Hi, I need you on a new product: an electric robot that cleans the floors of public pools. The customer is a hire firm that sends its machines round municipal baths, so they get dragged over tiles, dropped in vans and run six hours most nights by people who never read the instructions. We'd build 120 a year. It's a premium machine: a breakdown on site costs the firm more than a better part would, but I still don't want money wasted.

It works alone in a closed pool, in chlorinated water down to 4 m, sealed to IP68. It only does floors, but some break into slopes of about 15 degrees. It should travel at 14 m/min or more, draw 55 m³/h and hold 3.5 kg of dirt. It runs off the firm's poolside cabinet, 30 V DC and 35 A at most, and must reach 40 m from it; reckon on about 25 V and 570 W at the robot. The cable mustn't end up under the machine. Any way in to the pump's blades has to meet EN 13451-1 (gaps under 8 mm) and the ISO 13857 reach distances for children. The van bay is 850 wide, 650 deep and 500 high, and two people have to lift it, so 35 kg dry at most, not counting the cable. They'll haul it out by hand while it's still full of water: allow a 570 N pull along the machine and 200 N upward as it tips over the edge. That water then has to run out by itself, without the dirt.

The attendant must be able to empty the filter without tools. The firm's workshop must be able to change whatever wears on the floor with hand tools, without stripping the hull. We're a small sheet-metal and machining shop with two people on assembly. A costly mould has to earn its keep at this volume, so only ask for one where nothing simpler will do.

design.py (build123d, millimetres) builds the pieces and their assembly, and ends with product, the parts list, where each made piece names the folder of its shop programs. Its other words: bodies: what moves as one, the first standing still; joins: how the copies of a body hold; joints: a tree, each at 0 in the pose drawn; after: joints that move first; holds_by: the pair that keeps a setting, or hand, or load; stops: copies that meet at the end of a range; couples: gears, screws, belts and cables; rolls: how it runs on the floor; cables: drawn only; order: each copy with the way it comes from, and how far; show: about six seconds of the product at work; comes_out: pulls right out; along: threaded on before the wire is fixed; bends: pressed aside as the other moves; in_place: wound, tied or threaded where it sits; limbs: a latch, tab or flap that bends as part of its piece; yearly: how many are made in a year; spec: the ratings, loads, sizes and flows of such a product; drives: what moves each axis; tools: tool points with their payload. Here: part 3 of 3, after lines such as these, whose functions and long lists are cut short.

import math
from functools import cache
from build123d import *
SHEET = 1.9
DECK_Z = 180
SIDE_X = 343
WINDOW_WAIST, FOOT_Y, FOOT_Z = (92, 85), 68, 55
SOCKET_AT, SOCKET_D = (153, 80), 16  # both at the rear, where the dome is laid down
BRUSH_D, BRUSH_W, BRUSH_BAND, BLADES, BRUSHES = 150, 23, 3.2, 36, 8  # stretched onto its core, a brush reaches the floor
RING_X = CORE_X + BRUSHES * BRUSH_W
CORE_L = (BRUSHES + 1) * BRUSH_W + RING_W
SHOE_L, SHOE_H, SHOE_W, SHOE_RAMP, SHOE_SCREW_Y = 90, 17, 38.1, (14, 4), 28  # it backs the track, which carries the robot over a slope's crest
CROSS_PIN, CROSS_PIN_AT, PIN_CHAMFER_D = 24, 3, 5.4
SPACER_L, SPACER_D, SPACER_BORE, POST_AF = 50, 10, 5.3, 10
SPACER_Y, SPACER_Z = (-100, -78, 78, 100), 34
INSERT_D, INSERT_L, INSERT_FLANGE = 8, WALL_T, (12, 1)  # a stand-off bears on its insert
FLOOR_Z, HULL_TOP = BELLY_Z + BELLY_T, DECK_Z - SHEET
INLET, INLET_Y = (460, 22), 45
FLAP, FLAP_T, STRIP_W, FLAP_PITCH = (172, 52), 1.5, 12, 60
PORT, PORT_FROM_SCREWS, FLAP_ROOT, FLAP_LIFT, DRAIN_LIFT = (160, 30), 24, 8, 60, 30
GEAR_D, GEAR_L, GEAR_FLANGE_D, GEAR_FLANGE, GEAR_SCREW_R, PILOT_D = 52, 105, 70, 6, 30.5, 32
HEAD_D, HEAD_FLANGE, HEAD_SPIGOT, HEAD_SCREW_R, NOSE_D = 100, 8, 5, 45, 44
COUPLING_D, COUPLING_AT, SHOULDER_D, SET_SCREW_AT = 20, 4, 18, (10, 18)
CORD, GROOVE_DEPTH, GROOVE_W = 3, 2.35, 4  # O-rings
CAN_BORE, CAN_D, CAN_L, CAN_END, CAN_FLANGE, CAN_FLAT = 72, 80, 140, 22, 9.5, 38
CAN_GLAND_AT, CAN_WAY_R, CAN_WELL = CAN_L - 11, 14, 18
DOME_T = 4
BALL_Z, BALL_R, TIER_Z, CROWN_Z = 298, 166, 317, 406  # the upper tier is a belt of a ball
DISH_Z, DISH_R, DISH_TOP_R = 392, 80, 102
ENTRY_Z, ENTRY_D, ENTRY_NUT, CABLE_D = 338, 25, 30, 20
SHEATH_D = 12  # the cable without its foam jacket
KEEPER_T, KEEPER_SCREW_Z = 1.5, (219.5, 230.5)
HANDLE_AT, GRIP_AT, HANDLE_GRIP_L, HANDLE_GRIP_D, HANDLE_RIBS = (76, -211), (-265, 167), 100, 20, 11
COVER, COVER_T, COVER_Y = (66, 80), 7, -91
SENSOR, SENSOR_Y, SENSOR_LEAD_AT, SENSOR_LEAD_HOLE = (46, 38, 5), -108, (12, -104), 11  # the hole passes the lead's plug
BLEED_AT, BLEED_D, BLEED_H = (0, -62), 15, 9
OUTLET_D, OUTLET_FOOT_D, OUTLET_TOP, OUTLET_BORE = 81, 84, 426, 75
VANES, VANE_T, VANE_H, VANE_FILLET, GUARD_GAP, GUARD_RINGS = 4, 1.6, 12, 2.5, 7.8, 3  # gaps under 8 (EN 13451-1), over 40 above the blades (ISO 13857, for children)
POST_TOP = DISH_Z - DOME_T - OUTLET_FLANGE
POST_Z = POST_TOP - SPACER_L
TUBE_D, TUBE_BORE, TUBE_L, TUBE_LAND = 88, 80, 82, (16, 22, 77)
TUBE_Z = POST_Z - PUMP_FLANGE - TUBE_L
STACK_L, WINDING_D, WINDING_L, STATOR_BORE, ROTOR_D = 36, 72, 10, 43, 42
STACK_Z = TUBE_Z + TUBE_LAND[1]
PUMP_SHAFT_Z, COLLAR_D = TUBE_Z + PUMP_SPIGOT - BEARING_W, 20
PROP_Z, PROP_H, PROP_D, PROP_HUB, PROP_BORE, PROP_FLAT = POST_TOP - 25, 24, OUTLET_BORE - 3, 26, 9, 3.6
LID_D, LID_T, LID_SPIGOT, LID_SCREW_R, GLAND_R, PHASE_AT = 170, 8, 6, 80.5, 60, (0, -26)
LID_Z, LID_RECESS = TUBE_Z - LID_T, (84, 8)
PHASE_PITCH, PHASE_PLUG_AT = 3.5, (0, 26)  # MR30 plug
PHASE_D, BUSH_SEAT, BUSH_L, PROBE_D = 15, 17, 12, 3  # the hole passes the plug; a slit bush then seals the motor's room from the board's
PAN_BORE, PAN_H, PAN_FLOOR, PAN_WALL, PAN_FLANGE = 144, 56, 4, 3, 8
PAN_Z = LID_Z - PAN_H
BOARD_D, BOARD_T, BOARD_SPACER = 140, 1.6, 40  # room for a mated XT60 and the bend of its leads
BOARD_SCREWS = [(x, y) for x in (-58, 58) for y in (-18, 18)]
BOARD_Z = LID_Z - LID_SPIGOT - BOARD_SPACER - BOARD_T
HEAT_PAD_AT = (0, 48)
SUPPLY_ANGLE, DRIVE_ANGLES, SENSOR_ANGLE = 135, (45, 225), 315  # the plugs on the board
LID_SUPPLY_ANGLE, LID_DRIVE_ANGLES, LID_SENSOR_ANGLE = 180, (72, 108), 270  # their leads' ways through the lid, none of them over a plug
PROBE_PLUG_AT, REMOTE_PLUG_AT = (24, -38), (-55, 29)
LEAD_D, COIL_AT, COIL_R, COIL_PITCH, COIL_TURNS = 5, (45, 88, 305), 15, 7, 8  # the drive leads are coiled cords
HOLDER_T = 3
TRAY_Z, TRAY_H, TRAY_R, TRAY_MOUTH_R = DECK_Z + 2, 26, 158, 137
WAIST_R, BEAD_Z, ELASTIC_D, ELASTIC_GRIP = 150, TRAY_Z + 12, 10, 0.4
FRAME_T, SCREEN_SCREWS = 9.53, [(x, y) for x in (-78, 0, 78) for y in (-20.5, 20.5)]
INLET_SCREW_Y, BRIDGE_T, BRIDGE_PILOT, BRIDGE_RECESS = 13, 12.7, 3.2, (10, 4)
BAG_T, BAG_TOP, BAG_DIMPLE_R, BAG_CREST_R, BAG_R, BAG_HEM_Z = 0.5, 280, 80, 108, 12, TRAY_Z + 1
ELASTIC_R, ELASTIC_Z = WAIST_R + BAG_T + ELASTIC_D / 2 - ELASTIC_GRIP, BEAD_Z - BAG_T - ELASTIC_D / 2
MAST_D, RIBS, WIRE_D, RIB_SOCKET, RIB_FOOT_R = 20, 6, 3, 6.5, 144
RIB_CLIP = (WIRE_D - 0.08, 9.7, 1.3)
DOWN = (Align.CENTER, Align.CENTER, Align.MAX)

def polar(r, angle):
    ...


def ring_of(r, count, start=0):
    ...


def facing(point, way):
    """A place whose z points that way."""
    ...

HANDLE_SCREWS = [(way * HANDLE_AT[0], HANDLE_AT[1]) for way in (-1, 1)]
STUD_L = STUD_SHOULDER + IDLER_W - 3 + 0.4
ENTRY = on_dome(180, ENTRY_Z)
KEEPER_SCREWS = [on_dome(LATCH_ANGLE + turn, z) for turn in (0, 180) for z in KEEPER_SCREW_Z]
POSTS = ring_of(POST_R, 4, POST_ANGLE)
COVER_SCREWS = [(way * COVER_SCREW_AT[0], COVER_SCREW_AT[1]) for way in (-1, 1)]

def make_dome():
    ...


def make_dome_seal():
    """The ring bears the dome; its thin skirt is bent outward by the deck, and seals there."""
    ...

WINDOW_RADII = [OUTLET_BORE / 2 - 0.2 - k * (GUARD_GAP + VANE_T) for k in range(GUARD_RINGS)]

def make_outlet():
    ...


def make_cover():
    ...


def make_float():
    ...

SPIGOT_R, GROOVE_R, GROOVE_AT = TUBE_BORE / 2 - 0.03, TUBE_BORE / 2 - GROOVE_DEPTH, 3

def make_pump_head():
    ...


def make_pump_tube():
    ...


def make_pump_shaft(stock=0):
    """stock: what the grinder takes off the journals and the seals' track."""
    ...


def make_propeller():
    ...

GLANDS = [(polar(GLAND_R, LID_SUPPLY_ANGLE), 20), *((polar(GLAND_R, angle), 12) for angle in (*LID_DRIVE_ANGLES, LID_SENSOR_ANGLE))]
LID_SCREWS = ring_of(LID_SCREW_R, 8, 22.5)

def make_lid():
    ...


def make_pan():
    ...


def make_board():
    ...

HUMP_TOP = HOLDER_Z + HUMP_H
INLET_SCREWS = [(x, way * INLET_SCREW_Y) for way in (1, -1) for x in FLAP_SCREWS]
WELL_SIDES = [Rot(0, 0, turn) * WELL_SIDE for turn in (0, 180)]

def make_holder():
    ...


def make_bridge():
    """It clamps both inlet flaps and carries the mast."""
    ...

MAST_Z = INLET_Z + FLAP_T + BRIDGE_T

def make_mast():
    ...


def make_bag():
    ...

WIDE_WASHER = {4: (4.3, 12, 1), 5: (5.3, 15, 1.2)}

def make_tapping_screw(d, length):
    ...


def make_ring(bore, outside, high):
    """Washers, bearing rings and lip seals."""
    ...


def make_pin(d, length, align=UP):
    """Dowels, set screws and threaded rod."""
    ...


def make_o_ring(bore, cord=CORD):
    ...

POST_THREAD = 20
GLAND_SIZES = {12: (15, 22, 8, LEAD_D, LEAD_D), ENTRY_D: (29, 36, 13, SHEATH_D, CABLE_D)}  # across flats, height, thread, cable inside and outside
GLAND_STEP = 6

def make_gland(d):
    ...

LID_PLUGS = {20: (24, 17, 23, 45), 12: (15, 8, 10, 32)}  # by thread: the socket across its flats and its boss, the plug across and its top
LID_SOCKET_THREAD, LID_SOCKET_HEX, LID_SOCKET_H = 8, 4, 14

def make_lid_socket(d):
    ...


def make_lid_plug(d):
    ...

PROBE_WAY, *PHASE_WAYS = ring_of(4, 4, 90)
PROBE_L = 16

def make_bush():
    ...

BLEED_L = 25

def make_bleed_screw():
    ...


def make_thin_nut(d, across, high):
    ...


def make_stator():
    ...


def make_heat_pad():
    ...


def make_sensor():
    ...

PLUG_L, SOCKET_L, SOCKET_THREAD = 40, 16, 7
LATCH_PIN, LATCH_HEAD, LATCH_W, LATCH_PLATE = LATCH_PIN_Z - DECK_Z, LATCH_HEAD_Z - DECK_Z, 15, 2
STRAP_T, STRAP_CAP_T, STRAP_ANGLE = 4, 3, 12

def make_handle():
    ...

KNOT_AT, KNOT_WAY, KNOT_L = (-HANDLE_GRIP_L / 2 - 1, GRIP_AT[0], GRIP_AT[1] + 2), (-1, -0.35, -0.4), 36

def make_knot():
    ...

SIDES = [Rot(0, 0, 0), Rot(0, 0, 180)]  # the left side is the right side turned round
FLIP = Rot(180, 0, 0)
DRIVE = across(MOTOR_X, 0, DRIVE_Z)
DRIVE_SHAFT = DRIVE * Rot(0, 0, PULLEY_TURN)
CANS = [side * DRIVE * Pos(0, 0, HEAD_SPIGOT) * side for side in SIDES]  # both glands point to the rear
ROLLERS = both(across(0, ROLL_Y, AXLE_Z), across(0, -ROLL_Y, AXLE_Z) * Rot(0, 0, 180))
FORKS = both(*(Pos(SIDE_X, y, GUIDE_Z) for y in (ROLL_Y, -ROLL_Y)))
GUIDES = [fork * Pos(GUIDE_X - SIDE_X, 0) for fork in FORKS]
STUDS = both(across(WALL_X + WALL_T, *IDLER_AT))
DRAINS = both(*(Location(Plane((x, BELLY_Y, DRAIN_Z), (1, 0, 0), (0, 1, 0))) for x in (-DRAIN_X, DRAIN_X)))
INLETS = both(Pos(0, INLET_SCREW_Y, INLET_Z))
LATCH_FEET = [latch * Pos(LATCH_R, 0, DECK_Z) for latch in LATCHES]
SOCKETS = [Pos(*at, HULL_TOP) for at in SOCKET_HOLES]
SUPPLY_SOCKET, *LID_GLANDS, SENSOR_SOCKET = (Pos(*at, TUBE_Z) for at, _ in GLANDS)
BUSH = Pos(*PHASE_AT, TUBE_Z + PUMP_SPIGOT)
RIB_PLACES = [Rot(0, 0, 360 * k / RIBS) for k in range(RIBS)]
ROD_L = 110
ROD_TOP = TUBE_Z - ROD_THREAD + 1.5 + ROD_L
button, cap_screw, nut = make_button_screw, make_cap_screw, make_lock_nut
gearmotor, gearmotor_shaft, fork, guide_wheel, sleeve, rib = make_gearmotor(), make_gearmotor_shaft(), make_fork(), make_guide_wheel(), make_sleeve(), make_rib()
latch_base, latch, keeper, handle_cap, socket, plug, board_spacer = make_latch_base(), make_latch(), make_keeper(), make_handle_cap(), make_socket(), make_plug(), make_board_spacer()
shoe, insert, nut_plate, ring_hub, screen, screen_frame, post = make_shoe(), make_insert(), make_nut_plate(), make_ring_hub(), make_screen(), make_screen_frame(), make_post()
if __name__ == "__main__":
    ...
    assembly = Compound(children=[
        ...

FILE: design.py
        Pos(0, 0, DECK_Z) * make_handle(),  # Handle-1
        *[Location((x, y, DECK_Z + STRAP_T), 90 - math.copysign(STRAP_ANGLE, x)) * handle_cap for x, y in HANDLE_SCREWS],  # Handle cap
        *[Pos(*at, DECK_Z + STRAP_T + STRAP_CAP_T) * button(6, 16) for at in HANDLE_SCREWS],  # Handle screw
        *[Pos(*at, HULL_TOP) * FLIP * nut(6) for at in HANDLE_SCREWS],  # Handle nut
        Location() * make_knot(),  # Rope knot-1
        *[place * socket for place in SOCKETS],  # Deck socket
        *[place * Pos(0, 0, SHEET) * make_thin_nut(SOCKET_D, 19, 4) for place in SOCKETS],  # Socket nut
        *[place * plug for place in SOCKETS],  # Drive plug
        Location() * make_holder(),  # Filter holder-1
        *[place * Pos(0, 0, HOLDER_T) * screen for place in WELL_SIDES],  # Drain screen
        *[place * Pos(0, 0, HOLDER_T + BAG_T) * screen_frame for place in WELL_SIDES],  # Screen frame
        *[place * Pos(*at) * FLIP * make_tapping_screw(4.2, 13) for place in WELL_SIDES for at in SCREEN_SCREWS],  # Screen screw
        Pos(0, 0, MAST_Z - BRIDGE_T) * make_bridge(),  # Flap bridge-1
        *[Pos(*at, HUMP_TOP) * FLIP * make_tapping_screw(4.2, 16) for at in INLET_SCREWS],  # Bridge screw
        Pos(0, 0, MAST_Z) * make_mast(),  # Filter mast-1
        Pos(0, 0, MAST_Z - BRIDGE_T + BRIDGE_RECESS[1]) * FLIP * button(5, 20),  # Mast screw-1
        *[place * rib for place in RIB_PLACES],  # Filter rib
        *[place * Pos(RIB_FOOT_R, 0, TRAY_Z + TRAY_H - HOLDER_T) * FLIP * make_ring(*RIB_CLIP) for place in RIB_PLACES],  # Rib clip
        Location() * make_bag(),  # Filter bag-1
        Pos(0, 0, ELASTIC_Z) * make_o_ring(2 * ELASTIC_R - ELASTIC_D, ELASTIC_D),  # Elastic-1
        Location() * make_dome(),  # Dome-1
        Pos(0, 0, DECK_Z) * make_dome_seal(),  # Dome seal-1
        *[place * keeper for place in LATCH_FEET],  # Latch keeper
        *[place * Pos(0, 0, KEEPER_T) * button(4, 12) for place in KEEPER_SCREWS],  # Keeper screw
        *[place * Pos(0, 0, -DOME_T - 0.16) * FLIP * nut(4) for place in KEEPER_SCREWS],  # Keeper nut
        ENTRY * Pos(0, 0, math.sqrt(BALL_R ** 2 - ENTRY_D ** 2 / 4) - BALL_R) * make_gland(ENTRY_D),  # Entry gland-1
        ENTRY * Pos(0, 0, math.sqrt((BALL_R - DOME_T) ** 2 - ENTRY_NUT ** 2 / 3) - BALL_R) * FLIP * make_thin_nut(ENTRY_D, ENTRY_NUT, 5),  # Entry nut-1
        Pos(0, 0, POST_TOP) * make_outlet(),  # Outlet-1
        Pos(0, 0, DISH_Z) * make_cover(),  # Sensor cover-1
        Pos(0, SENSOR_Y, DISH_Z) * make_sensor(),  # Infrared detector-1
        *[Pos(*at, DISH_Z + COVER_T) * button(4, 20) for at in COVER_SCREWS],  # Cover screw
        *[Pos(*at, DISH_Z - DOME_T) * FLIP * nut(4) for at in COVER_SCREWS],  # Cover nut
        Pos(*BLEED_AT, DISH_Z + COVER_T) * make_bleed_screw(),  # Bleed screw-1
        Pos(*BLEED_AT, POST_TOP) * FLIP * nut(5),  # Bleed nut-1
        *[Pos(*at, DISH_Z) * button(5, 25) for at in POSTS],  # Post screw
        *[Pos(*at, POST_Z) * post for at in POSTS],  # Post
        *[Pos(*at, ROD_TOP) * make_pin(5, ROD_L, DOWN) for at in POSTS],  # Tie rod
        Pos(0, 0, POST_Z) * make_float(),  # Float-1
        Pos(0, 0, TUBE_Z + TUBE_L) * make_pump_head(),  # Pump head-1
        Pos(0, 0, TUBE_Z) * make_pump_tube(),  # Pump tube-1
        *[Pos(0, 0, z) * make_o_ring(75) for z in (TUBE_Z + GROOVE_AT + GROOVE_W / 2, TUBE_Z + TUBE_L - GROOVE_AT - GROOVE_W / 2)],  # Tube O-ring
        Pos(0, 0, STACK_Z) * make_stator(),  # Pump stator-1
        Pos(0, 0, STACK_Z) * make_ring(SHOULDER_D + 0.04, ROTOR_D, STACK_L),  # Pump rotor-1
        Pos(0, 0, PUMP_SHAFT_Z) * make_pump_shaft(),  # Pump shaft-1
        Pos(0, 0, PROP_Z) * make_propeller(),  # Propeller-1
        Pos(0, 0, PROP_Z + PROP_H) * make_ring(*WIDE_WASHER[4]),  # Propeller washer-1
        Pos(0, 0, PROP_Z + PROP_H + WIDE_WASHER[4][2]) * cap_screw(4, 10),  # Propeller screw-1
        Pos(0, 0, LID_Z) * make_lid(),  # Controller lid-1
        SUPPLY_SOCKET * make_lid_socket(20),  # Supply socket-1
        SUPPLY_SOCKET * make_lid_plug(20),  # Supply plug-1
        SENSOR_SOCKET * make_lid_socket(12),  # Sensor socket-1
        SENSOR_SOCKET * make_lid_plug(12),  # Sensor plug-1
        BUSH * make_bush(),  # Phase bush-1
        BUSH * Pos(*PROBE_WAY, 1) * make_pin(PROBE_D, PROBE_L, DOWN),  # Leak probe-1
        Pos(0, 0, PAN_Z) * make_pan(),  # Controller pan-1
        Pos(0, 0, LID_Z - GROOVE_DEPTH / 2) * make_o_ring(PAN_BORE),  # Pan O-ring-1
        *[Pos(*at, LID_Z - PAN_FLANGE) * FLIP * cap_screw(4, 16) for at in LID_SCREWS],  # Pan screw
        Pos(0, 0, BOARD_Z) * make_board(),  # Board-1
        *[Pos(*at, BOARD_Z + BOARD_T) * board_spacer for at in BOARD_SCREWS],  # Board spacer
        *[Pos(*at, BOARD_Z) * FLIP * cap_screw(3, 8) for at in BOARD_SCREWS],  # Board screw
        Pos(*HEAT_PAD_AT, BOARD_Z) * make_heat_pad(),  # Heat pad-1
    ])


# ---------------------------------------------------------------- the product

STAINLESS, ACETAL, ALUMINIUM = "stainless steel 316", "acetal (POM)", "aluminium 6061-T6"
BLACK, WHITE, STEEL = "black plastic", "white plastic", "stainless steel"
X, Y, Z = (1, 0, 0), (0, 1, 0), (0, 0, 1)


def made(folder, material, finish, **more):
    return {"folder": folder, "material": material, "finish": finish, **more}


def a4(name):
    return {"bought": name, "material": STAINLESS, "finish": STEEL}


def bought(name, material, finish, grams, *threads, **more):
    """threads: (male, d, pitch, z from, z to) along the part's axis."""
    listed = {"threads": [{"male": male, "d": d, "pitch": pitch, "from": [0, 0, a], "to": [0, 0, b]} for male, d, pitch, a, b in threads]} if threads else {}
    return {"bought": name, "material": material, "finish": finish, "grams": grams, **listed, **more}


def each(name, count, group=0):
    """The names of one group of copies."""
    return [f"{name}-{group * count + k + 1}" for k in range(count)]


def one(k, *names):
    return [f"{name}-{k + 1}" for name in names]


def way_of(place, way=Z):
    return [round(v, 4) for v in (place * Pos(way)).position - place.position]


def put(names, way=None, travel=40):
    return {"put": [names] if isinstance(names, str) else names, **({"from": list(way), "travel": travel} if way else {})}


def steer(name, place, *moves):
    """A piece that comes in round corners: its way out, in that place's axes."""
    return {"put": [name], "path": [way_of(place, move) for move in moves]}


def socket_steps(k):
    """A drive's socket goes in by way of the hatch."""
    return [steer(f"Deck socket-{k + 1}", WORLD, (0, 0, -25), (100 * (2 * k - 1), -40, 0), (0, 0, 80)), put(f"Socket nut-{k + 1}", Z)]


def support_steps(k):
    n, out = k + 1, way_of(SIDES[k], Y)
    return [{"group": f"support {n}", "steps": [put(f"Centre support-{n}"), put(f"Tab stud-{n}", DOWNWARD, 15)]},
            put(f"@support {n}", out), put(each("Support screw", 3, k), out), put(each("Support nut", 3, k), back(out), 9)]


def spacer_steps(k):
    """A stand-off comes in through the side window, inside the track, and slides along behind the leg."""
    side, steps = SIDES[k], []
    for at in sorted(range(len(SPACER_Y)), key=lambda n: -abs(SPACER_Y[n])):
        n, y = k * len(SPACER_Y) + at + 1, SPACER_Y[at]
        steps += [steer(f"Spacer-{n}", side, (0, math.copysign((SHOE_L / 2 + FOOT_Y) / 2, y) - y, 0), (SPACER_L + 10, 0, 0)), put(f"Leg screw-{n}", way_of(side, X), 65)]
    return steps


def window_steps(k):
    out = way_of(SIDES[k], X)
    return [put(f"Window cover-{k + 1}", out), put(each("Window nut", 4, k), out, 15)]


def screen_steps(k):
    side = WELL_SIDES[k]
    inside = lambda name: {"put": [f"{name}-{k + 1}"], "path": [way_of(side, (0, 0, 5)), [0, 0, 170]]}
    return [inside("Drain screen"), inside("Screen frame"), put(each("Screen screw", len(SCREEN_SCREWS), k), back(way_of(side)), 15)]


def wound(*names):  # belts and tracks are hung round the wheels as the axles go in, and the elastic is stretched over the bead
    return {"put": list(names), "in_place": "wound"}


def back(way):
    return [-v for v in way]


def drain_steps(k):
    out = way_of(DRAINS[k])
    return [put(f"Flap-{k + 1}", out, 5), put(f"Clamp strip-{k + 1}", out, 3), put(each("Flap screw", 3, k), out, 20), put(each("Flap nut", 3, k), back(out), 15)]


def wall_steps(k):
    """One side wall with its sealed drive, pulley, idler and shoe."""
    side, n = SIDES[k], k + 1
    out, shaft_x = way_of(side, X), way_of(side * DRIVE_SHAFT, X)
    inward = back(out)
    return [
        {"group": f"shaft {n}", "steps": [put(f"Drive shaft-{n}"), put(one(k, "Outer ring", "Inner ring"), out, 50)]},  # pressed by its inner ring
        {"group": f"motor {n}", "steps": [put(one(k, "Gearmotor", "Gearmotor shaft")), put(f"@shaft {n}", out), put(each("Set screw", 2, k), shaft_x, 15)]},
        {"group": f"drive {n}", "steps": [
            put(f"Drive head-{n}"), put(f"Lip seal-{n}", inward, 50), put(f"@motor {n}", inward, 80), put(each("Motor screw", 4, k), inward),
            put(f"Can O-ring-{n}", inward, 120), put(f"Motor can-{n}", inward, 130), put(each("Can screw", 4, k), inward), put(f"Lead gland-{n}", Y)]},
        {"group": f"wall {n}", "steps": [
            put(f"Wall-{n}"), put(each("Wall insert", 6, k), inward), put(f"Track shoe-{n}", out), put(each("Shoe screw", 2, k), out, 60),
            put(f"@drive {n}", inward, 70), put([f"Wide washer-{5 + 3 * k + m}" for m in range(3)] + [f"Anode-{n}"], out), put(each("Head screw", 3, k) + [f"Anode screw-{n}"], out),
            put(f"Slide plate-{n}", inward, 10), put(f"Nut plate-{n}", inward, 10), put(f"Idler stud-{n}", out), put(f"Cross pin-{n}", shaft_x, 22), put([f"Drive pulley-{n}", f"Idler-{n}"], out),
            put([f"Wide washer-{n}", f"Wide washer-{n + 2}"], out), put([f"End screw-{n}", f"Stud screw-{n}"], out, 60)]},
        put(f"@wall {n}", Z, 180), put(each("Belly screw", 4, k)[:2], way_of(side, Y)), put(each("Belly screw", 4, k)[2:], back(way_of(side, Y)))]


def roller_steps(k):
    n, out, brushes = k + 1, way_of(ROLLERS[k]), each("Brush ring", BRUSHES + 1, k)
    steps = [put(f"Roller core-{n}"), put(f"Wheel-{n}", out), *(put(pin, way_of(ROLLERS[k], (way, 0, 0)), 15) for pin, way in zip(each("Core pin", 2, k), (1, -1)))]
    steps += [put(ring, back(out), CORE_L + 10) for ring in (brushes[-1], f"Ring hub-{n}", f"Traction ring-{n}", *brushes[-2::-1])]
    steps += [put(f"End cap-{n}", back(out)), put(f"Wheel disc-{n}", out), put(each("Disc screw", 3, k), out)]
    return [{"group": f"roller {n}", "steps": steps}, put(f"@roller {n}", out, SIDE_X + 10)]


def axle_steps(k):
    """With the robot on its back, an axle and its two rollers drop into the centre support's slot, and come out so for new brushes, belts or tracks."""
    return [{"group": f"axle {k + 1}", "steps": [put(f"Axle-{k + 1}"), *roller_steps(k), *roller_steps(3 - k)]}, put(f"@axle {k + 1}", DOWNWARD, 160)]


def guide_steps(k):
    n, out = k + 1, way_of(FORKS[k], X)
    return [put(f"Guide fork-{n}", out), put(one(k, "Axle screw", "Fork nut"), out), {"group": f"guide {n}", "steps": [put(f"Guide wheel-{n}"), put(f"Guide sleeve-{n}", Z)]},
            put(f"@guide {n}", out), put(f"Guide bolt-{n}", back(Z), 45), put(f"Guide nut-{n}", Z, 15)]


def keeper_steps(k):
    out = way_of(KEEPER_SCREWS[2 * k])
    return [put(f"Latch keeper-{k + 1}", out), put(each("Keeper screw", 2, k), out), put(each("Keeper nut", 2, k), back(out), 15)]


DOWNWARD, WORLD = back(Z), Location()
ROLLER_NAMES = ["right rear roller", "right front roller", "left front roller", "left rear roller"]
DRIVE_NAMES = ["right drive", "left drive"]
ROLLER_PIECES = [one(k, "Roller core", "End cap", "Ring hub", "Traction ring", "Wheel", "Wheel disc") + each("Brush ring", BRUSHES + 1, k) + each("Core pin", 2, k) + each("Disc screw", 3, k) for k in range(4)]
DOME_PIECES = [
    *one(0, "Dome", "Dome seal", "Entry gland", "Entry nut", "Outlet", "Sensor cover", "Infrared detector", "Float", "Pump head", "Pump tube", "Pump stator", "Controller lid", "Controller pan", "Pan O-ring", "Board", "Heat pad"),
    *one(0, "Bleed screw", "Bleed nut", "Supply socket", "Supply plug", "Sensor socket", "Sensor plug", "Phase bush", "Leak probe", "Wave washer", "Lid screw"),
    *(copy for name, count in (("Latch keeper", 2), ("Keeper screw", 4), ("Keeper nut", 4), ("Cover screw", 2), ("Cover nut", 2), ("Post screw", 4), ("Post", 4), ("Tie rod", 4), ("Tube O-ring", 2), ("Pan screw", 8),
                               ("Board spacer", 4), ("Board screw", 4)) for copy in each(name, count)),
    *each("Outer ring", 2, 1), *each("Lip seal", 2, 1), *each("Lead gland", 2, 1), "Anode-3"]


def on(body, place, point=(0, 0, 0), way=Z):
    """A point of a cable, and the way that it runs there."""
    return [body, [round(v, 2) for v in (place * Pos(point)).position], way_of(place, way)]


def pigtail(start, bow, end):
    """From the lid to a plug on the board, with a bow of slack that lets the board hang beside the lid while it is plugged up."""
    top, at = BOARD_Z + BOARD_T, lambda point, z: Pos(Vector(point) + Vector(0, 0, z))
    return [on("dome", at(start, TUBE_Z - LID_SOCKET_THREAD), way=DOWNWARD), on("dome", at(bow, top + 26), way=(Vector(end) - Vector(start)).normalized()),
            on("dome", at(end, top + 8), way=DOWNWARD), on("dome", at(end, top), way=DOWNWARD)]


def drive_lead(k):
    """A coiled cord, which draws itself up above the bag, and stretches to 0.9 m when the dome is laid down behind the robot."""
    way, (x, y, z), gland = 1 - 2 * k, COIL_AT, LID_GLANDS[k]
    coil = [on("dome", Pos(way * (x + COIL_PITCH * n / 4), y, z) * Rot(-90 * n, 0, 0), (0, -COIL_R, 0), (way * COIL_PITCH / (2 * math.pi * COIL_R), 0, 1)) for n in range(4 * COIL_TURNS + 2)]
    return [on("dome", gland, (0, 0, -LID_SOCKET_THREAD)), on("dome", gland, (0, 0, 24)), *coil, on("frame", SOCKETS[k], (0, 0, BAG_TOP - HULL_TOP - 10), DOWNWARD), on("frame", SOCKETS[k], (0, 0, PLUG_L), DOWNWARD)]


def motor_lead(k):
    """From the socket under the deck into the can's gland."""
    can, way = CANS[k], 1 - 2 * k
    return [on("frame", SOCKETS[k], (0, 0, -SOCKET_L), DOWNWARD), on("frame", can, (86, way * 26, -CAN_GLAND_AT), (0, -way, 0)), on("frame", can, (CAN_FLAT + 22, 0, -CAN_GLAND_AT), back(X)),
            on("frame", can, (CAN_WAY_R + 6, 0, -CAN_GLAND_AT), back(X)), on("frame", can, (0, 0, -HEAD_SPIGOT - GEAR_L))]


VALVES = [(f"{kind} flap {k + 1}", place, lift) for kind, places, lift in (("drain", DRAINS, DRAIN_LIFT), ("inlet", INLETS, FLAP_LIFT)) for k, place in enumerate(places)]
GEARMOTOR = "brushless DC gear motor 24 V 40 W, 46:1, with Hall sensors and built-in commutation for a supply of up to 36 V"
PUMP_MOTOR = "frameless brushless motor 24 V 420 W, 3200 rpm, 80 x 36"
LATCH_UNIT, PLUG_UNIT = "rubber T-handle draw latch with base, 25 free and 34 latched, 70 N", "keyed IP68 plug and rear-mounted socket M16, 5 poles, 5 A"
HANDLE_UNIT = "strap handle for 1000 N: polyester webbing, sewn round bushed end caps, in a ribbed rubber cover"
SUPPLY_UNIT, SENSOR_UNIT = "keyed IP68 plug and screw-in socket M20 with leads, 2 poles of 35 A and a pilot", "keyed IP68 plug and screw-in socket M12 with leads, 3 poles"

product = {
    "name": "Murena 73 M electric pool cleaning robot",
    "yearly": 120,
    "pieces": {
        "Belly": made("belly", STAINLESS, STEEL),
        "Chassis": made("chassis", STAINLESS, "polished stainless steel"),
        "Dome peg": made("dome_peg", ACETAL, BLACK),
        "Wall": made("wall", "HDPE", BLACK),
        "Track shoe": made("track_shoe", ACETAL, BLACK),
        "Hood": made("hood", "ABS", BLACK),
        "Gasket": made("gasket", "foam", "black foam"),  # soft closed-cell EPDM sponge
        "Flap": made("flap", "silicone", "black rubber"),
        "Clamp strip": made("clamp_strip", STAINLESS, STEEL),
        "Centre support": made("centre_support", STAINLESS, STEEL),
        "Axle": made("axle", STAINLESS, STEEL),
        "Roller core": made("roller_core", "PVC", "dark grey plastic"),
        "End cap": made("end_cap", ACETAL, BLACK),
        "Brush ring": made("brush_ring", "TPE", "#0f3fc0 plastic"),
        "Ring hub": made("ring_hub", "ABS", BLACK),
        "Traction ring": made("traction_ring", "foam", "#3f97e6 plastic"),  # PVA foam
        "Wheel": made("wheel", ACETAL, BLACK),
        "Wheel disc": made("wheel_disc", ACETAL, BLACK),
        "Track": made("track", "TPU", "#1846c8 plastic"),
        "Drive head": made("drive_head", ALUMINIUM, "black anodised aluminium"),
        "Drive shaft": made("drive_shaft", STAINLESS, STEEL),
        "Motor can": made("motor_can", ACETAL, BLACK),
        "Drive pulley": made("drive_pulley", ACETAL, WHITE),
        "Idler": made("idler", ACETAL, WHITE),
        "Idler stud": made("idler_stud", STAINLESS, STEEL),
        "Nut plate": made("nut_plate", STAINLESS, STEEL),
        "Guide fork": made("guide_fork", STAINLESS, STEEL),
        "Guide sleeve": made("guide_sleeve", STAINLESS, STEEL),
        "Guide wheel": made("guide_wheel", ACETAL, WHITE),
        "Window cover": made("window_cover", STAINLESS, STEEL),
        "Filter holder": made("filter_holder", "HDPE", BLACK),
        "Drain screen": made("drain_screen", "fabric", "white fabric"),  # the bag's mesh
        "Screen frame": made("screen_frame", ACETAL, WHITE),
        "Flap bridge": made("flap_bridge", ACETAL, WHITE),
        "Filter mast": made("filter_mast", ACETAL, WHITE),
        "Filter rib": made("filter_rib", STAINLESS, STEEL),
        "Filter bag": made("filter_bag", "fabric", "white fabric"),  # sewn from polyester mesh of 105 microns, with the elastic in its hem
        "Dome": made("dome", "HDPE", "#1c35a8 plastic"),
        "Dome seal": made("dome_seal", "rubber EPDM", "black rubber"),
        "Outlet": made("outlet", ACETAL, BLACK),
        "Sensor cover": made("sensor_cover", ACETAL, BLACK),
        "Float": made("float", "foam", "white foam"),  # rigid closed-cell PVC foam
        "Pump head": made("pump_head", ALUMINIUM, "black anodised aluminium"),
        "Pump tube": made("pump_tube", ALUMINIUM, "black anodised aluminium"),
        "Pump shaft": made("pump_shaft", STAINLESS, STEEL),
        "Propeller": made("propeller", "ASA", BLACK),
        "Controller lid": made("controller_lid", ALUMINIUM, "black anodised aluminium"),
        "Controller pan": made("controller_pan", ALUMINIUM, "black anodised aluminium"),
        "Board": made("board", "FR4", "green plastic"),
        "Slide plate": made("slide_plate", STAINLESS, STEEL),
        "Gearmotor": bought(GEARMOTOR, "steel", "steel", 1350),
        "Gearmotor shaft": bought(GEARMOTOR, "steel", "steel", 25),
        "Pump stator": bought(PUMP_MOTOR, "copper", "copper", 820),
        "Pump rotor": bought(PUMP_MOTOR, "steel", "steel", 320),
        "Outer ring": {"bought": "BEARING 6902"},
        "Inner ring": {"bought": "BEARING 6902"},
        "Wave washer": bought("wave spring washer for a 28 mm bearing, 3 free and 1.5 fitted, 40 N", "stainless spring steel 301", STEEL, 0.5),
        "Lip seal": bought("twin-lip shaft seal 12 x 22 x 7, FKM, stainless spring, for 0.5 bar", "rubber FKM", "black rubber", 4),
        "Belt": bought("timing belt HTD 624-8M-15, polyurethane", "rubber", "black rubber", 50),
        "Can O-ring": {"bought": "ORING 72x3", "material": "rubber EPDM"},
        "Tube O-ring": {"bought": "ORING 75x3", "material": "rubber EPDM"},
        "Pan O-ring": {"bought": "ORING 144x3", "material": "rubber EPDM"},
        "Lead gland": bought("cable gland M12 x 1.5, IP68", "PA6", BLACK, 4, (True, 12, 1.5, 0, -GLAND_SIZES[12][2])),
        "Supply socket": bought(SUPPLY_UNIT, "PA6", BLACK, 30, (True, 20, 1.5, 0, -LID_SOCKET_THREAD)),
        "Supply plug": bought(SUPPLY_UNIT, "PA6", BLACK, 28),

        "Sensor socket": bought(SENSOR_UNIT, "PA6", BLACK, 6, (True, 12, 1.5, 0, -LID_SOCKET_THREAD)),
        "Sensor plug": bought(SENSOR_UNIT, "PA6", BLACK, 4),
        "Phase bush": bought("slit sealing bush for a 17 mm seat, four ways of 3 mm", "silicone", "grey rubber", 3),
        "Leak probe": bought("leak probe 3 x 16 with two gilt electrodes and lead", "PC", BLACK, 1),
        "Anode": bought("zinc anode, disc 18 x 5 with a hole for M5", "zinc", "zinc", 8),
        "Entry gland": bought("cable entry M25 x 1.5 with strain relief, moulded onto the floating cable", "PA6", BLACK, 18, (True, 25, 1.5, 0, -GLAND_SIZES[25][2])),
        "Entry nut": bought("gland lock nut M25 x 1.5", "PA6", BLACK, 3, (False, 25, 1.5, 0, 5)),
        "Deck socket": bought(PLUG_UNIT, "PA6", BLACK, 10, (True, SOCKET_D, 1.5, 0, SOCKET_THREAD)),
        "Drive plug": bought(PLUG_UNIT, "PA6", BLACK, 14),
        "Socket nut": bought("gland lock nut M16 x 1.5", "PA6", BLACK, 2, (False, SOCKET_D, 1.5, 0, 4)),
        "Infrared detector": bought("infrared obstacle sensor 5 V, potted, IP68", "PC", BLACK, 14),
        "Heat pad": bought("self-adhesive thermal gap pad 5 thick, 3 W/m K", "silicone", "grey rubber", 18),
        "Latch base": bought(LATCH_UNIT, STAINLESS, "dark grey paint", 22),
        "Latch": bought(LATCH_UNIT, "rubber EPDM", "black rubber", 22),
        "Latch keeper": bought("keeper of the draw latch", STAINLESS, "dark grey paint", 11),
        "Handle": bought(HANDLE_UNIT, "rubber EPDM", "black rubber", 62),
        "Handle cap": bought(HANDLE_UNIT, STAINLESS, "dark grey paint", 10),
        "Rope knot": bought("floating rope 8 mm, its knot", "twine", WHITE, 10),
        "Elastic": bought("elastic cord ring 10 mm, 250 across when slack, 100 N as fitted", "rubber EPDM", "white rubber", 62),
        "Core pin": bought("grooved pin ISO 8740 4 x 8, A4", STAINLESS, STEEL, 0.8),
        "Rib clip": bought("push-on retaining clip for 3 mm, stainless", "stainless spring steel 301", STEEL, 0.2),
        "Bleed screw": bought("vent screw M5 x 25 with a moulded knob", "PA6", BLACK, 4, (True, 5, 0.8, 0, -BLEED_L)),
        "Wall insert": bought("knurled press-in insert M5 x 12.7 with flange, A4", STAINLESS, STEEL, 3, (False, 5, 0.8, -INSERT_FLANGE[1], INSERT_L)),
        "Spacer": bought("spacer sleeve 10 x 5.3 x 50, A4", STAINLESS, STEEL, 22),
        "Post": bought("hexagon spacer M5 x 50, A4", STAINLESS, STEEL, 28, (False, 5, 0.8, 0, POST_THREAD), (False, 5, 0.8, SPACER_L, SPACER_L - POST_THREAD)),
        "Board spacer": bought("hexagon spacer M3 x 40, male and female", "brass", "brass", 8, (False, 3, 0.5, 0, 8), (True, 3, 0.5, BOARD_SPACER, BOARD_SPACER + 5)),
        "Wide washer": bought("wide washer ISO 7093 M5, A4", STAINLESS, STEEL, 1.5),
        "Propeller washer": bought("wide washer ISO 7093 M4, A4", STAINLESS, STEEL, 0.8),
        # Screws and plain nuts in steel are set with medium thread locker; those in aluminium with insulating jointing compound, but for the anodes' own.
        **{name: a4(size) for size, names in {
            "TAPPING 4.8x19": ("Belly screw", "Deck screw"), "TAPPING 4.2x16": ("Disc screw", "Bridge screw"), "TAPPING 4.2x13": ("Screen screw",),
            # Flush clinch studs of the type for stainless sheet: precipitation-hardened stainless steel A286, harder than the sheet
            "STUD M4x8": ("Fork stud", "Window stud"), "STUD M4x10": ("Hood screw",), "STUD M5x12": ("Tab stud",), "STUD M6x20": ("Peg screw",), "ISO4032 M4": ("Fork nut", "Window nut"),
            "ISO7380 M4x10": ("Latch screw",), "ISO7380 M4x12": ("Keeper screw", "Flap screw"), "ISO7380 M4x20": ("Cover screw",),
            "ISO7380 M5x10": ("Support screw", "End screw"), "ISO7380 M5x12": ("Lid screw",), "ISO7380 M5x20": ("Mast screw",), "ISO7380 M5x25": ("Post screw", "Head screw", "Anode screw"),
            "ISO7380 M5x45": ("Guide bolt",), "ISO7380 M5x50": ("Shoe screw",), "ISO7380 M5x55": ("Stud screw",), "ISO7380 M5x60": ("Leg screw",), "ISO7380 M6x16": ("Axle screw", "Handle screw"),
            "ISO4762 M3x8": ("Board screw",), "ISO4762 M4x10": ("Propeller screw",), "ISO4762 M4x12": ("Motor screw",), "ISO4762 M4x16": ("Can screw", "Pan screw"),
            "ISO10511 M4": ("Hood nut", "Flap nut", "Latch nut", "Keeper nut", "Cover nut"), "ISO7040 M5": ("Support nut", "Tab nut", "Guide nut", "Bleed nut"), "ISO7040 M6": ("Handle nut",),
            "ISO4026 M5x6": ("Set screw",), f"ISO2338 4x{CROSS_PIN}": ("Cross pin",), f"ROD M5x{ROD_L}": ("Tie rod",)}.items() for name in names},
    },
    "bodies": {
        "frame": ["Belly-1", "Chassis-1"],
        **{name: one(k, "Gearmotor shaft", "Drive shaft", "Inner ring", "Cross pin", "Drive pulley", "Wide washer", "End screw") + each("Set screw", 2, k) for k, name in enumerate(DRIVE_NAMES)},
        **dict(zip(ROLLER_NAMES, ROLLER_PIECES)),
        **{f"idler {k + 1}": one(k, "Idler") for k in range(2)},
        **{f"guide wheel {k + 1}": one(k, "Guide wheel") for k in range(4)},
        **{f"latch {k + 1}": one(k, "Latch") for k in range(2)},
        "dome": DOME_PIECES,
        "pump": one(0, "Pump shaft", "Pump rotor", "Propeller", "Propeller washer", "Propeller screw") + each("Inner ring", 2, 1),
    },
    "joins": [
        # An outer ring slides into its seat with retaining compound; the pump's upper one floats under the wave washer.
        *([f"Outer ring-{k + 1}", seat, "glue"] for k, seat in enumerate(("Drive head-1", "Drive head-2", "Controller lid-1"))),
        *([f"Inner ring-{k + 1}", shaft, "press"] for k, shaft in enumerate(("Drive shaft-1", "Drive shaft-2", "Pump shaft-1", "Pump shaft-1"))),
        *([f"Lip seal-{k + 1}", seat, "press"] for k, seat in enumerate(("Drive head-1", "Drive head-2", "Pump head-1", "Pump head-1"))),
        ["Phase bush-1", "Controller lid-1", "press"], ["Leak probe-1", "Phase bush-1", "press"],
        *([*one(k, "Cross pin", "Drive shaft"), "press"] for k in range(2)),
        *([stud, "Chassis-1", "press"] for stud in each("Fork stud", 4) + each("Window stud", 8) + each("Peg screw", 4)), *([stud, "Belly-1", "press"] for stud in each("Hood screw", 8)),
        *([*one(k, "Tab stud", "Centre support"), "press"] for k in range(2)), *([insert, f"Wall-{k + 1}", "press"] for k in range(2) for insert in each("Wall insert", 6, k)),
        *([*one(k, "End cap", "Roller core"), "press"] for k in range(4)),  # a cap carries no torque, and the centre support keeps it in
        *([ring, f"Roller core-{k + 1}", "press"] for k in range(4) for ring in each("Brush ring", BRUSHES + 1, k)),  # soft rings, stretched on
        *([*one(k, "Ring hub", "Roller core"), "glue"] for k in range(4)),  # solvent cement
        *([*one(k, "Traction ring", "Ring hub"), "press"] for k in range(4)),  # stretched on, and keyed by the ribs
        *([pin, f"Wheel-{k + 1}", "press"] for k in range(4) for pin in each("Core pin", 2, k)),
        ["Pump stator-1", "Pump tube-1", "glue"], ["Pump rotor-1", "Pump shaft-1", "glue"],  # retaining compound, in the dry
        ["Hood-1", "Belly-1", "glue"],  # bedded in sealant, so that no dirty water passes the filter
        ["Gasket-1", "Hood-1", "glue"], ["Heat pad-1", "Board-1", "glue"],  # both are self-adhesive
        ["Dome seal-1", "Dome-1", "press"],  # stretched onto the neck
        ["Filter holder-1", "Gasket-1", "rests"],  # the latched dome presses it down by its mast
        *([*one(k, "Rib clip", "Filter rib"), "press"] for k in range(RIBS)),
        ["Filter bag-1", "Filter holder-1", "clamp"],  # the elastic draws the hem in under the bead
        ["Elastic-1", "Filter bag-1", "sew"], ["Rope knot-1", "Handle-1", "tie"],
    ],
    "joints": [
        *({"name": name, "type": "hinge", "on": "frame", "moves": name, "at": list((side * DRIVE).position), "axis": X} for name, side in zip(DRIVE_NAMES, SIDES)),
        *({"name": name, "type": "hinge", "on": "frame", "moves": name, "at": list((place * Pos(0, 0, RING_X)).position), "axis": X} for name, place in zip(ROLLER_NAMES, ROLLERS)),
        *({"name": f"idler {k + 1}", "type": "hinge", "on": "frame", "moves": f"idler {k + 1}", "at": list((place * Pos(0, 0, STUD_L - 7)).position), "axis": X} for k, place in enumerate(STUDS)),
        *({"name": f"guide wheel {k + 1}", "type": "hinge", "on": "frame", "moves": f"guide wheel {k + 1}", "at": list(place.position), "axis": Z} for k, place in enumerate(GUIDES)),
        # A latch is stretched up out of its keeper before it swings
        *({"name": f"latch {k + 1}", "type": "hinge", "on": "frame", "moves": f"latch {k + 1}", "at": list((place * Pos(0, 0, LATCH_PIN)).position), "axis": way_of(place, Y), "range": [0, 90],
           "holds_by": one(k, "Latch", "Latch keeper")} for k, place in enumerate(LATCH_FEET)),
        {"name": "dome", "type": "slide", "on": "frame", "moves": "dome", "at": [0, 0, DECK_Z], "axis": Z, "range": [0, 110], "comes_out": True, "holds_by": "hand", "after": {"latch 1": 90, "latch 2": 90}},
        {"name": "pump", "type": "hinge", "on": "dome", "moves": "pump", "at": [0, 0, STACK_Z], "axis": Z},
    ],
    "stops": [{"joint": "dome", "at": 0, "between": ["Dome seal-1", "Chassis-1"]}],
    # Check valves: the suction lifts the two inlet flaps; out of the pool, the water's weight opens the four drains.
    "limbs": [{"name": name, "of": f"Flap-{k + 1}", "box": [[-FLAP[0], FLAP_ROOT, -1], [FLAP[0], FLAP[1], FLAP_T + 1]],
               "at": list((place * Pos(0, FLAP_ROOT, FLAP_T / 2)).position), "axis": way_of(place, X), "range": [0, lift]} for k, (name, place, lift) in enumerate(VALVES)],
    "bends": [one(k, "Latch", "Latch keeper") for k in range(2)],
    "couples": [couple for k in range(2) for couple in (
        {"follows": ROLLER_NAMES[2 * k], "drive": DRIVE_NAMES[k], "between": [f"Wheel-{2 * k + 1}", f"Drive pulley-{k + 1}"], "belt": f"Belt-{k + 1}"},
        {"follows": f"idler {k + 1}", "drive": DRIVE_NAMES[k], "between": one(k, "Idler", "Drive pulley"), "belt": f"Belt-{k + 1}", "crossed": True},
        {"follows": ROLLER_NAMES[2 * k + 1], "drive": ROLLER_NAMES[2 * k], "between": [f"Wheel-{2 * k + 2}", f"Wheel-{2 * k + 1}"], "belt": f"Track-{k + 1}"})],
    "drives": [
        *({"joint": name, "by": one(k, "Gearmotor", "Gearmotor shaft"), "rated": 4.3, "peak": 8.5, "speed": 390} for k, name in enumerate(DRIVE_NAMES)),
        {"joint": "pump", "by": ["Pump stator-1", "Pump rotor-1"], "rated": 1.25, "peak": 1.8, "speed": 19200},
    ],
    "tools": [{"on": "Filter holder-1", "at": [0, 0, HUMP_TOP], "payload_kg": 3.5}],
    "rolls": {"along": [0, -1, 0], "wheels": [[name, f"Traction ring-{k + 1}"] for k, name in enumerate(ROLLER_NAMES)], "driven_by": "right rear roller"},
    # Rails. The cabinet at the poolside (not drawn) has a safety transformer for 30 V, 35 A; its stop key cuts that, and with it all three drives.
    #   VM, 25 V, 23 A, for seconds 34 A: 40 m of floating cable (only its last metre is drawn) -> plug on the lid -> J1 -> fuse F1 (30 A).
    #     The cable has 2 x 6 + 0.75 mm2 in polyethylene under a foam jacket: it weighs 286 g/m and displaces 314. A short draws about 100 A through it, which opens F1. Keyed plugs keep the polarity.
    #   +12V, 0.3 A, from VM: the gate drivers.  +5V, from +12V: infrared detector.  +3V3, from +5V: processor and gyroscope.
    #   Pump: three-phase bridge on the board, 18 A, 26 A at most, with a shunt; its three leads go through the bush in the lid to J2.
    #     A stall, a full bag (0.1 bar) or running in air shows in its current, and stops it.
    #   Right and left gearmotor: 2 A, 4 A at most, each behind its own fuse on J3 and J4, with speed, direction and Hall pulses; five-core leads by way of the deck sockets.
    #     With the pump stopped VM rises to 30 V, and the speed is held by the Hall pulses.
    #   Infrared detector: J5, three cores. The remote's commands come from the cabinet on the floating cable's third core, to J6.
    #   Leak probe on the floor of the pump motor's room: J8; water there stops the robot.
    #   Crimped contacts pass the lid's holes singly, and click into their plugs inside. Supply and detector plug in outside the sealed pan.
    "cables": [
        {"d": CABLE_D, "finish": "#1e8fe8 plastic", "through": [
            on("dome", ENTRY, (0, 0, GLAND_STEP)), on("dome", ENTRY, (0, 0, 38)), on("dome", WORLD, (-305, 0, 364), back(X)), on("frame", WORLD, (-590, 0, 272), (-1, 0, -0.42)), on("frame", WORLD, (-810, 0, 182), (-1, 0, -0.4))]},
        {"d": SHEATH_D, "finish": BLACK, "through": [
            on("dome", SUPPLY_SOCKET, (0, 0, LID_PLUGS[20][3])), on("dome", WORLD, (-92, 0, 326), (-1, 0, 0.15)), on("dome", ENTRY, (0, 0, -14)), on("dome", ENTRY, (0, 0, GLAND_STEP))]},
        *({"d": 4, "finish": colour, "through": pigtail((-GLAND_R, y), (-20, 14 + 2 * y), Vector(polar(GLAND_R, SUPPLY_ANGLE)) + Vector(y, y))} for y, colour in ((-2.5, "red plastic"), (2.5, BLACK))),
        {"d": 2, "finish": WHITE, "through": pigtail((4 - GLAND_R, 0), (-42, 16), REMOTE_PLUG_AT)},
        *({"d": LEAD_D, "finish": "black rubber", "through": lead(k)} for k in range(2) for lead in (drive_lead, motor_lead)),
        *({"d": LEAD_D, "finish": "black rubber", "through": pigtail(GLANDS[k + 1][0], bow, polar(GLAND_R, DRIVE_ANGLES[k]))} for k, bow in enumerate(((16, 20), (-12, -4)))),
        {"d": 4, "finish": "black rubber", "through": [on("dome", SENSOR_SOCKET, (0, 0, LID_PLUGS[12][3])), on("dome", WORLD, (*SENSOR_LEAD_AT, POST_Z - 2)), on("dome", WORLD, (*SENSOR_LEAD_AT, DISH_Z))]},
        {"d": 3, "finish": BLACK, "through": pigtail(GLANDS[3][0], (14, -30), polar(GLAND_R, SENSOR_ANGLE))},
        {"d": 2, "finish": BLACK, "through": pigtail(Vector(PHASE_AT) + Vector(PROBE_WAY), (18, -14), PROBE_PLUG_AT)},
        *({"d": 3, "finish": colour, "through": [on("dome", BUSH, (*way, STACK_Z - WINDING_L - BUSH.position.Z), DOWNWARD), *pigtail(Vector(PHASE_AT) + Vector(way), (x - 4, 0), Vector(PHASE_PLUG_AT) + Vector(x, 0))]}
          for way, x, colour in zip(PHASE_WAYS, (-PHASE_PITCH, 0, PHASE_PITCH), ("yellow plastic", "red plastic", BLACK))),
        {"d": 8, "finish": WHITE, "through": [
            on("frame", facing(KNOT_AT, KNOT_WAY), (0, 0, KNOT_L)), on("frame", WORLD, (-87, -287, 115), (0.25, -0.1, -1)), on("frame", WORLD, (-22, -296, 12), (0.7, -0.3, -0.6)),
            on("frame", WORLD, (-5, -328, 4), (-0.2, -1, 0)), on("frame", WORLD, (-54, -403, 4), (-0.2, -1, 0)), on("frame", WORLD, (-43, -450, 4), (0.4, -1, 0))]},
    ],
    "order": [
        put("Belly-1"), put(each("Hood screw", 8), DOWNWARD), put("Hood-1", Z, 180), put(each("Hood nut", 8), Z), put("Gasket-1", Z, 150),
        *(step for k in range(len(DRAINS)) for step in drain_steps(k)), *support_steps(0), *support_steps(1), *wall_steps(0), *wall_steps(1),
        {"group": "chassis", "steps": [
            put("Chassis-1"), *(put(each("Fork stud", 2, k) + each("Window stud", 4, k), back(way_of(side, X)), 15) for k, side in enumerate(SIDES)), put(each("Peg screw", 4), DOWNWARD), put(each("Dome peg", 4), Z),
            *(put(one(k, "Latch base", "Latch"), Z) for k in range(2)), put(each("Latch screw", 4), Z, 12), put(each("Latch nut", 4), DOWNWARD),
            put(["Handle-1", *each("Handle cap", 2)], Z), put(each("Handle screw", 2), Z), put(each("Handle nut", 2), DOWNWARD)]},
        put("@chassis", Z, 180), put(each("Tab nut", 2), Z), put(each("Deck screw", 4), Z), *socket_steps(0), *socket_steps(1),
        *axle_steps(0), *axle_steps(1), wound(*each("Belt", 2)), wound(*each("Track", 2)),
        *(step for k in range(4) for step in guide_steps(k)), *spacer_steps(0), *spacer_steps(1), *window_steps(0), *window_steps(1), {"put": ["Rope knot-1"], "in_place": "tied"},
        {"group": "filter", "steps": [
            put("Filter holder-1"), *screen_steps(0), *screen_steps(1), put(["Flap-5", "Flap-6"], Z, 130),
            {"group": "umbrella", "steps": [put("Filter mast-1"), *(put(rib, (*way, 0), 15) for rib, way in zip(each("Filter rib", RIBS), ring_of(1, RIBS))), put("Flap bridge-1", DOWNWARD), put("Mast screw-1", DOWNWARD)]},
            put("@umbrella", Z, 130), put(each("Bridge screw", 6), DOWNWARD), *(steer(clip, place, (0, 0, -5.5), (-30, 15, 0), (0, 0, 100)) for clip, place in zip(each("Rib clip", RIBS), RIB_PLACES)),
            wound("Filter bag-1"), wound("Elastic-1")]},  # bag and elastic go on as one
        put("@filter", Z, 150), put(each("Drive plug", 2), Z),
        {"group": "pump", "steps": [
            put("Controller lid-1"), put(["Supply socket-1", "Sensor socket-1", *each("Lead gland", 2, 1), "Anode-3"], Z), put("Lid screw-1", Z), put("Tube O-ring-1", Z),
            {"group": "bush", "steps": [put("Phase bush-1"), put("Leak probe-1", DOWNWARD)]}, put("@bush", Z),
            {"group": "rotor", "steps": [put("Pump shaft-1"), put("Pump rotor-1", Z, 140), put(one(2, "Outer ring", "Inner ring"), DOWNWARD), put(one(3, "Outer ring", "Inner ring"), Z, 70)]}, put("@rotor", Z),
            {"group": "stator", "steps": [put("Pump tube-1"), put("Pump stator-1", Z, 80)]}, put("@stator", Z, 160), put(each("Tie rod", 4), Z), put("Wave washer-1", Z, 70),
            {"group": "head", "steps": [put("Pump head-1"), put("Lip seal-4", DOWNWARD), put("Lip seal-3", DOWNWARD), put("Tube O-ring-2", DOWNWARD)]}, put("@head", Z, 90),
            put(each("Post", 4), Z), put("Propeller-1", Z), put("Propeller washer-1", Z), put("Propeller screw-1", Z),
            put(each("Board spacer", 4), DOWNWARD), put("Board-1", DOWNWARD), put(each("Board screw", 4), DOWNWARD), put("Heat pad-1", DOWNWARD), put("Pan O-ring-1", DOWNWARD), put("Controller pan-1", DOWNWARD, 70),
            put(each("Pan screw", 8), DOWNWARD), put("Float-1", Z, 70)]},
        {"group": "dome", "steps": [
            put("Dome-1"), *keeper_steps(0), *keeper_steps(1), put("Entry gland-1", way_of(ENTRY)), put("Entry nut-1", back(way_of(ENTRY)), 15), put("Outlet-1", DOWNWARD, 250),
            put("Infrared detector-1", Z), put("Sensor cover-1", Z), put([*each("Cover screw", 2), "Bleed screw-1"], Z), put([*each("Cover nut", 2), "Bleed nut-1"], DOWNWARD),
            put("@pump", DOWNWARD, 250), put(each("Post screw", 4), Z),
            *(steer(f"{name} plug-1", Rot(0, 0, angle), (0, 0, 12), (45, 0, 0), (0, 0, -160)) for name, angle in (("Supply", LID_SUPPLY_ANGLE), ("Sensor", LID_SENSOR_ANGLE))), put("Dome seal-1", DOWNWARD)]},
        put("@dome", Z, 120),
    ],
    "show": [
        {"move": {"right drive": 390, "left drive": 390, "pump": 1080, "inlet flap 1": FLAP_LIFT, "inlet flap 2": FLAP_LIFT}, "seconds": 1, "steady": True},
        {"move": {"right drive": 0, "left drive": 0, "pump": 2160}, "seconds": 1, "steady": True},
        {"move": {"latch 1": 90, "latch 2": 90, "inlet flap 1": 0, "inlet flap 2": 0}, "seconds": 0.6},
        {"move": {"dome": 110}, "seconds": 1.2},
    ],
    "spec": {"grams": 30400, "size": [760, None, 430], "volts": 25, "watts": 570, "ip": 68,
             # By its handle it is hauled out full of water, and tipped over the pool's edge.
             "loads": [{"on": "Handle-1", "newtons": pull, "way": list(way), "at": [0, *GRIP_AT]} for pull, way in ((570, back(Y)), (200, Z))],
             # 55 m3/h: from the floor into the bag and, beyond its mesh, through the propeller to the outlet
             "flows": [{"of": "water", "bar": 0.1, "in": [0, INLET_Y, FLOOR_Z + 2], "out": [50, 0, 150], "open": {"inlet flap 1": FLAP_LIFT, "inlet flap 2": FLAP_LIFT}, "bore": 15},
                       {"of": "water", "bar": 0.1, "in": [0, 130, BAG_TOP + 20], "out": [WINDOW_RADII[0] - GUARD_GAP / 2, 0, OUTLET_TOP - 5], "bore": 7}]},
}
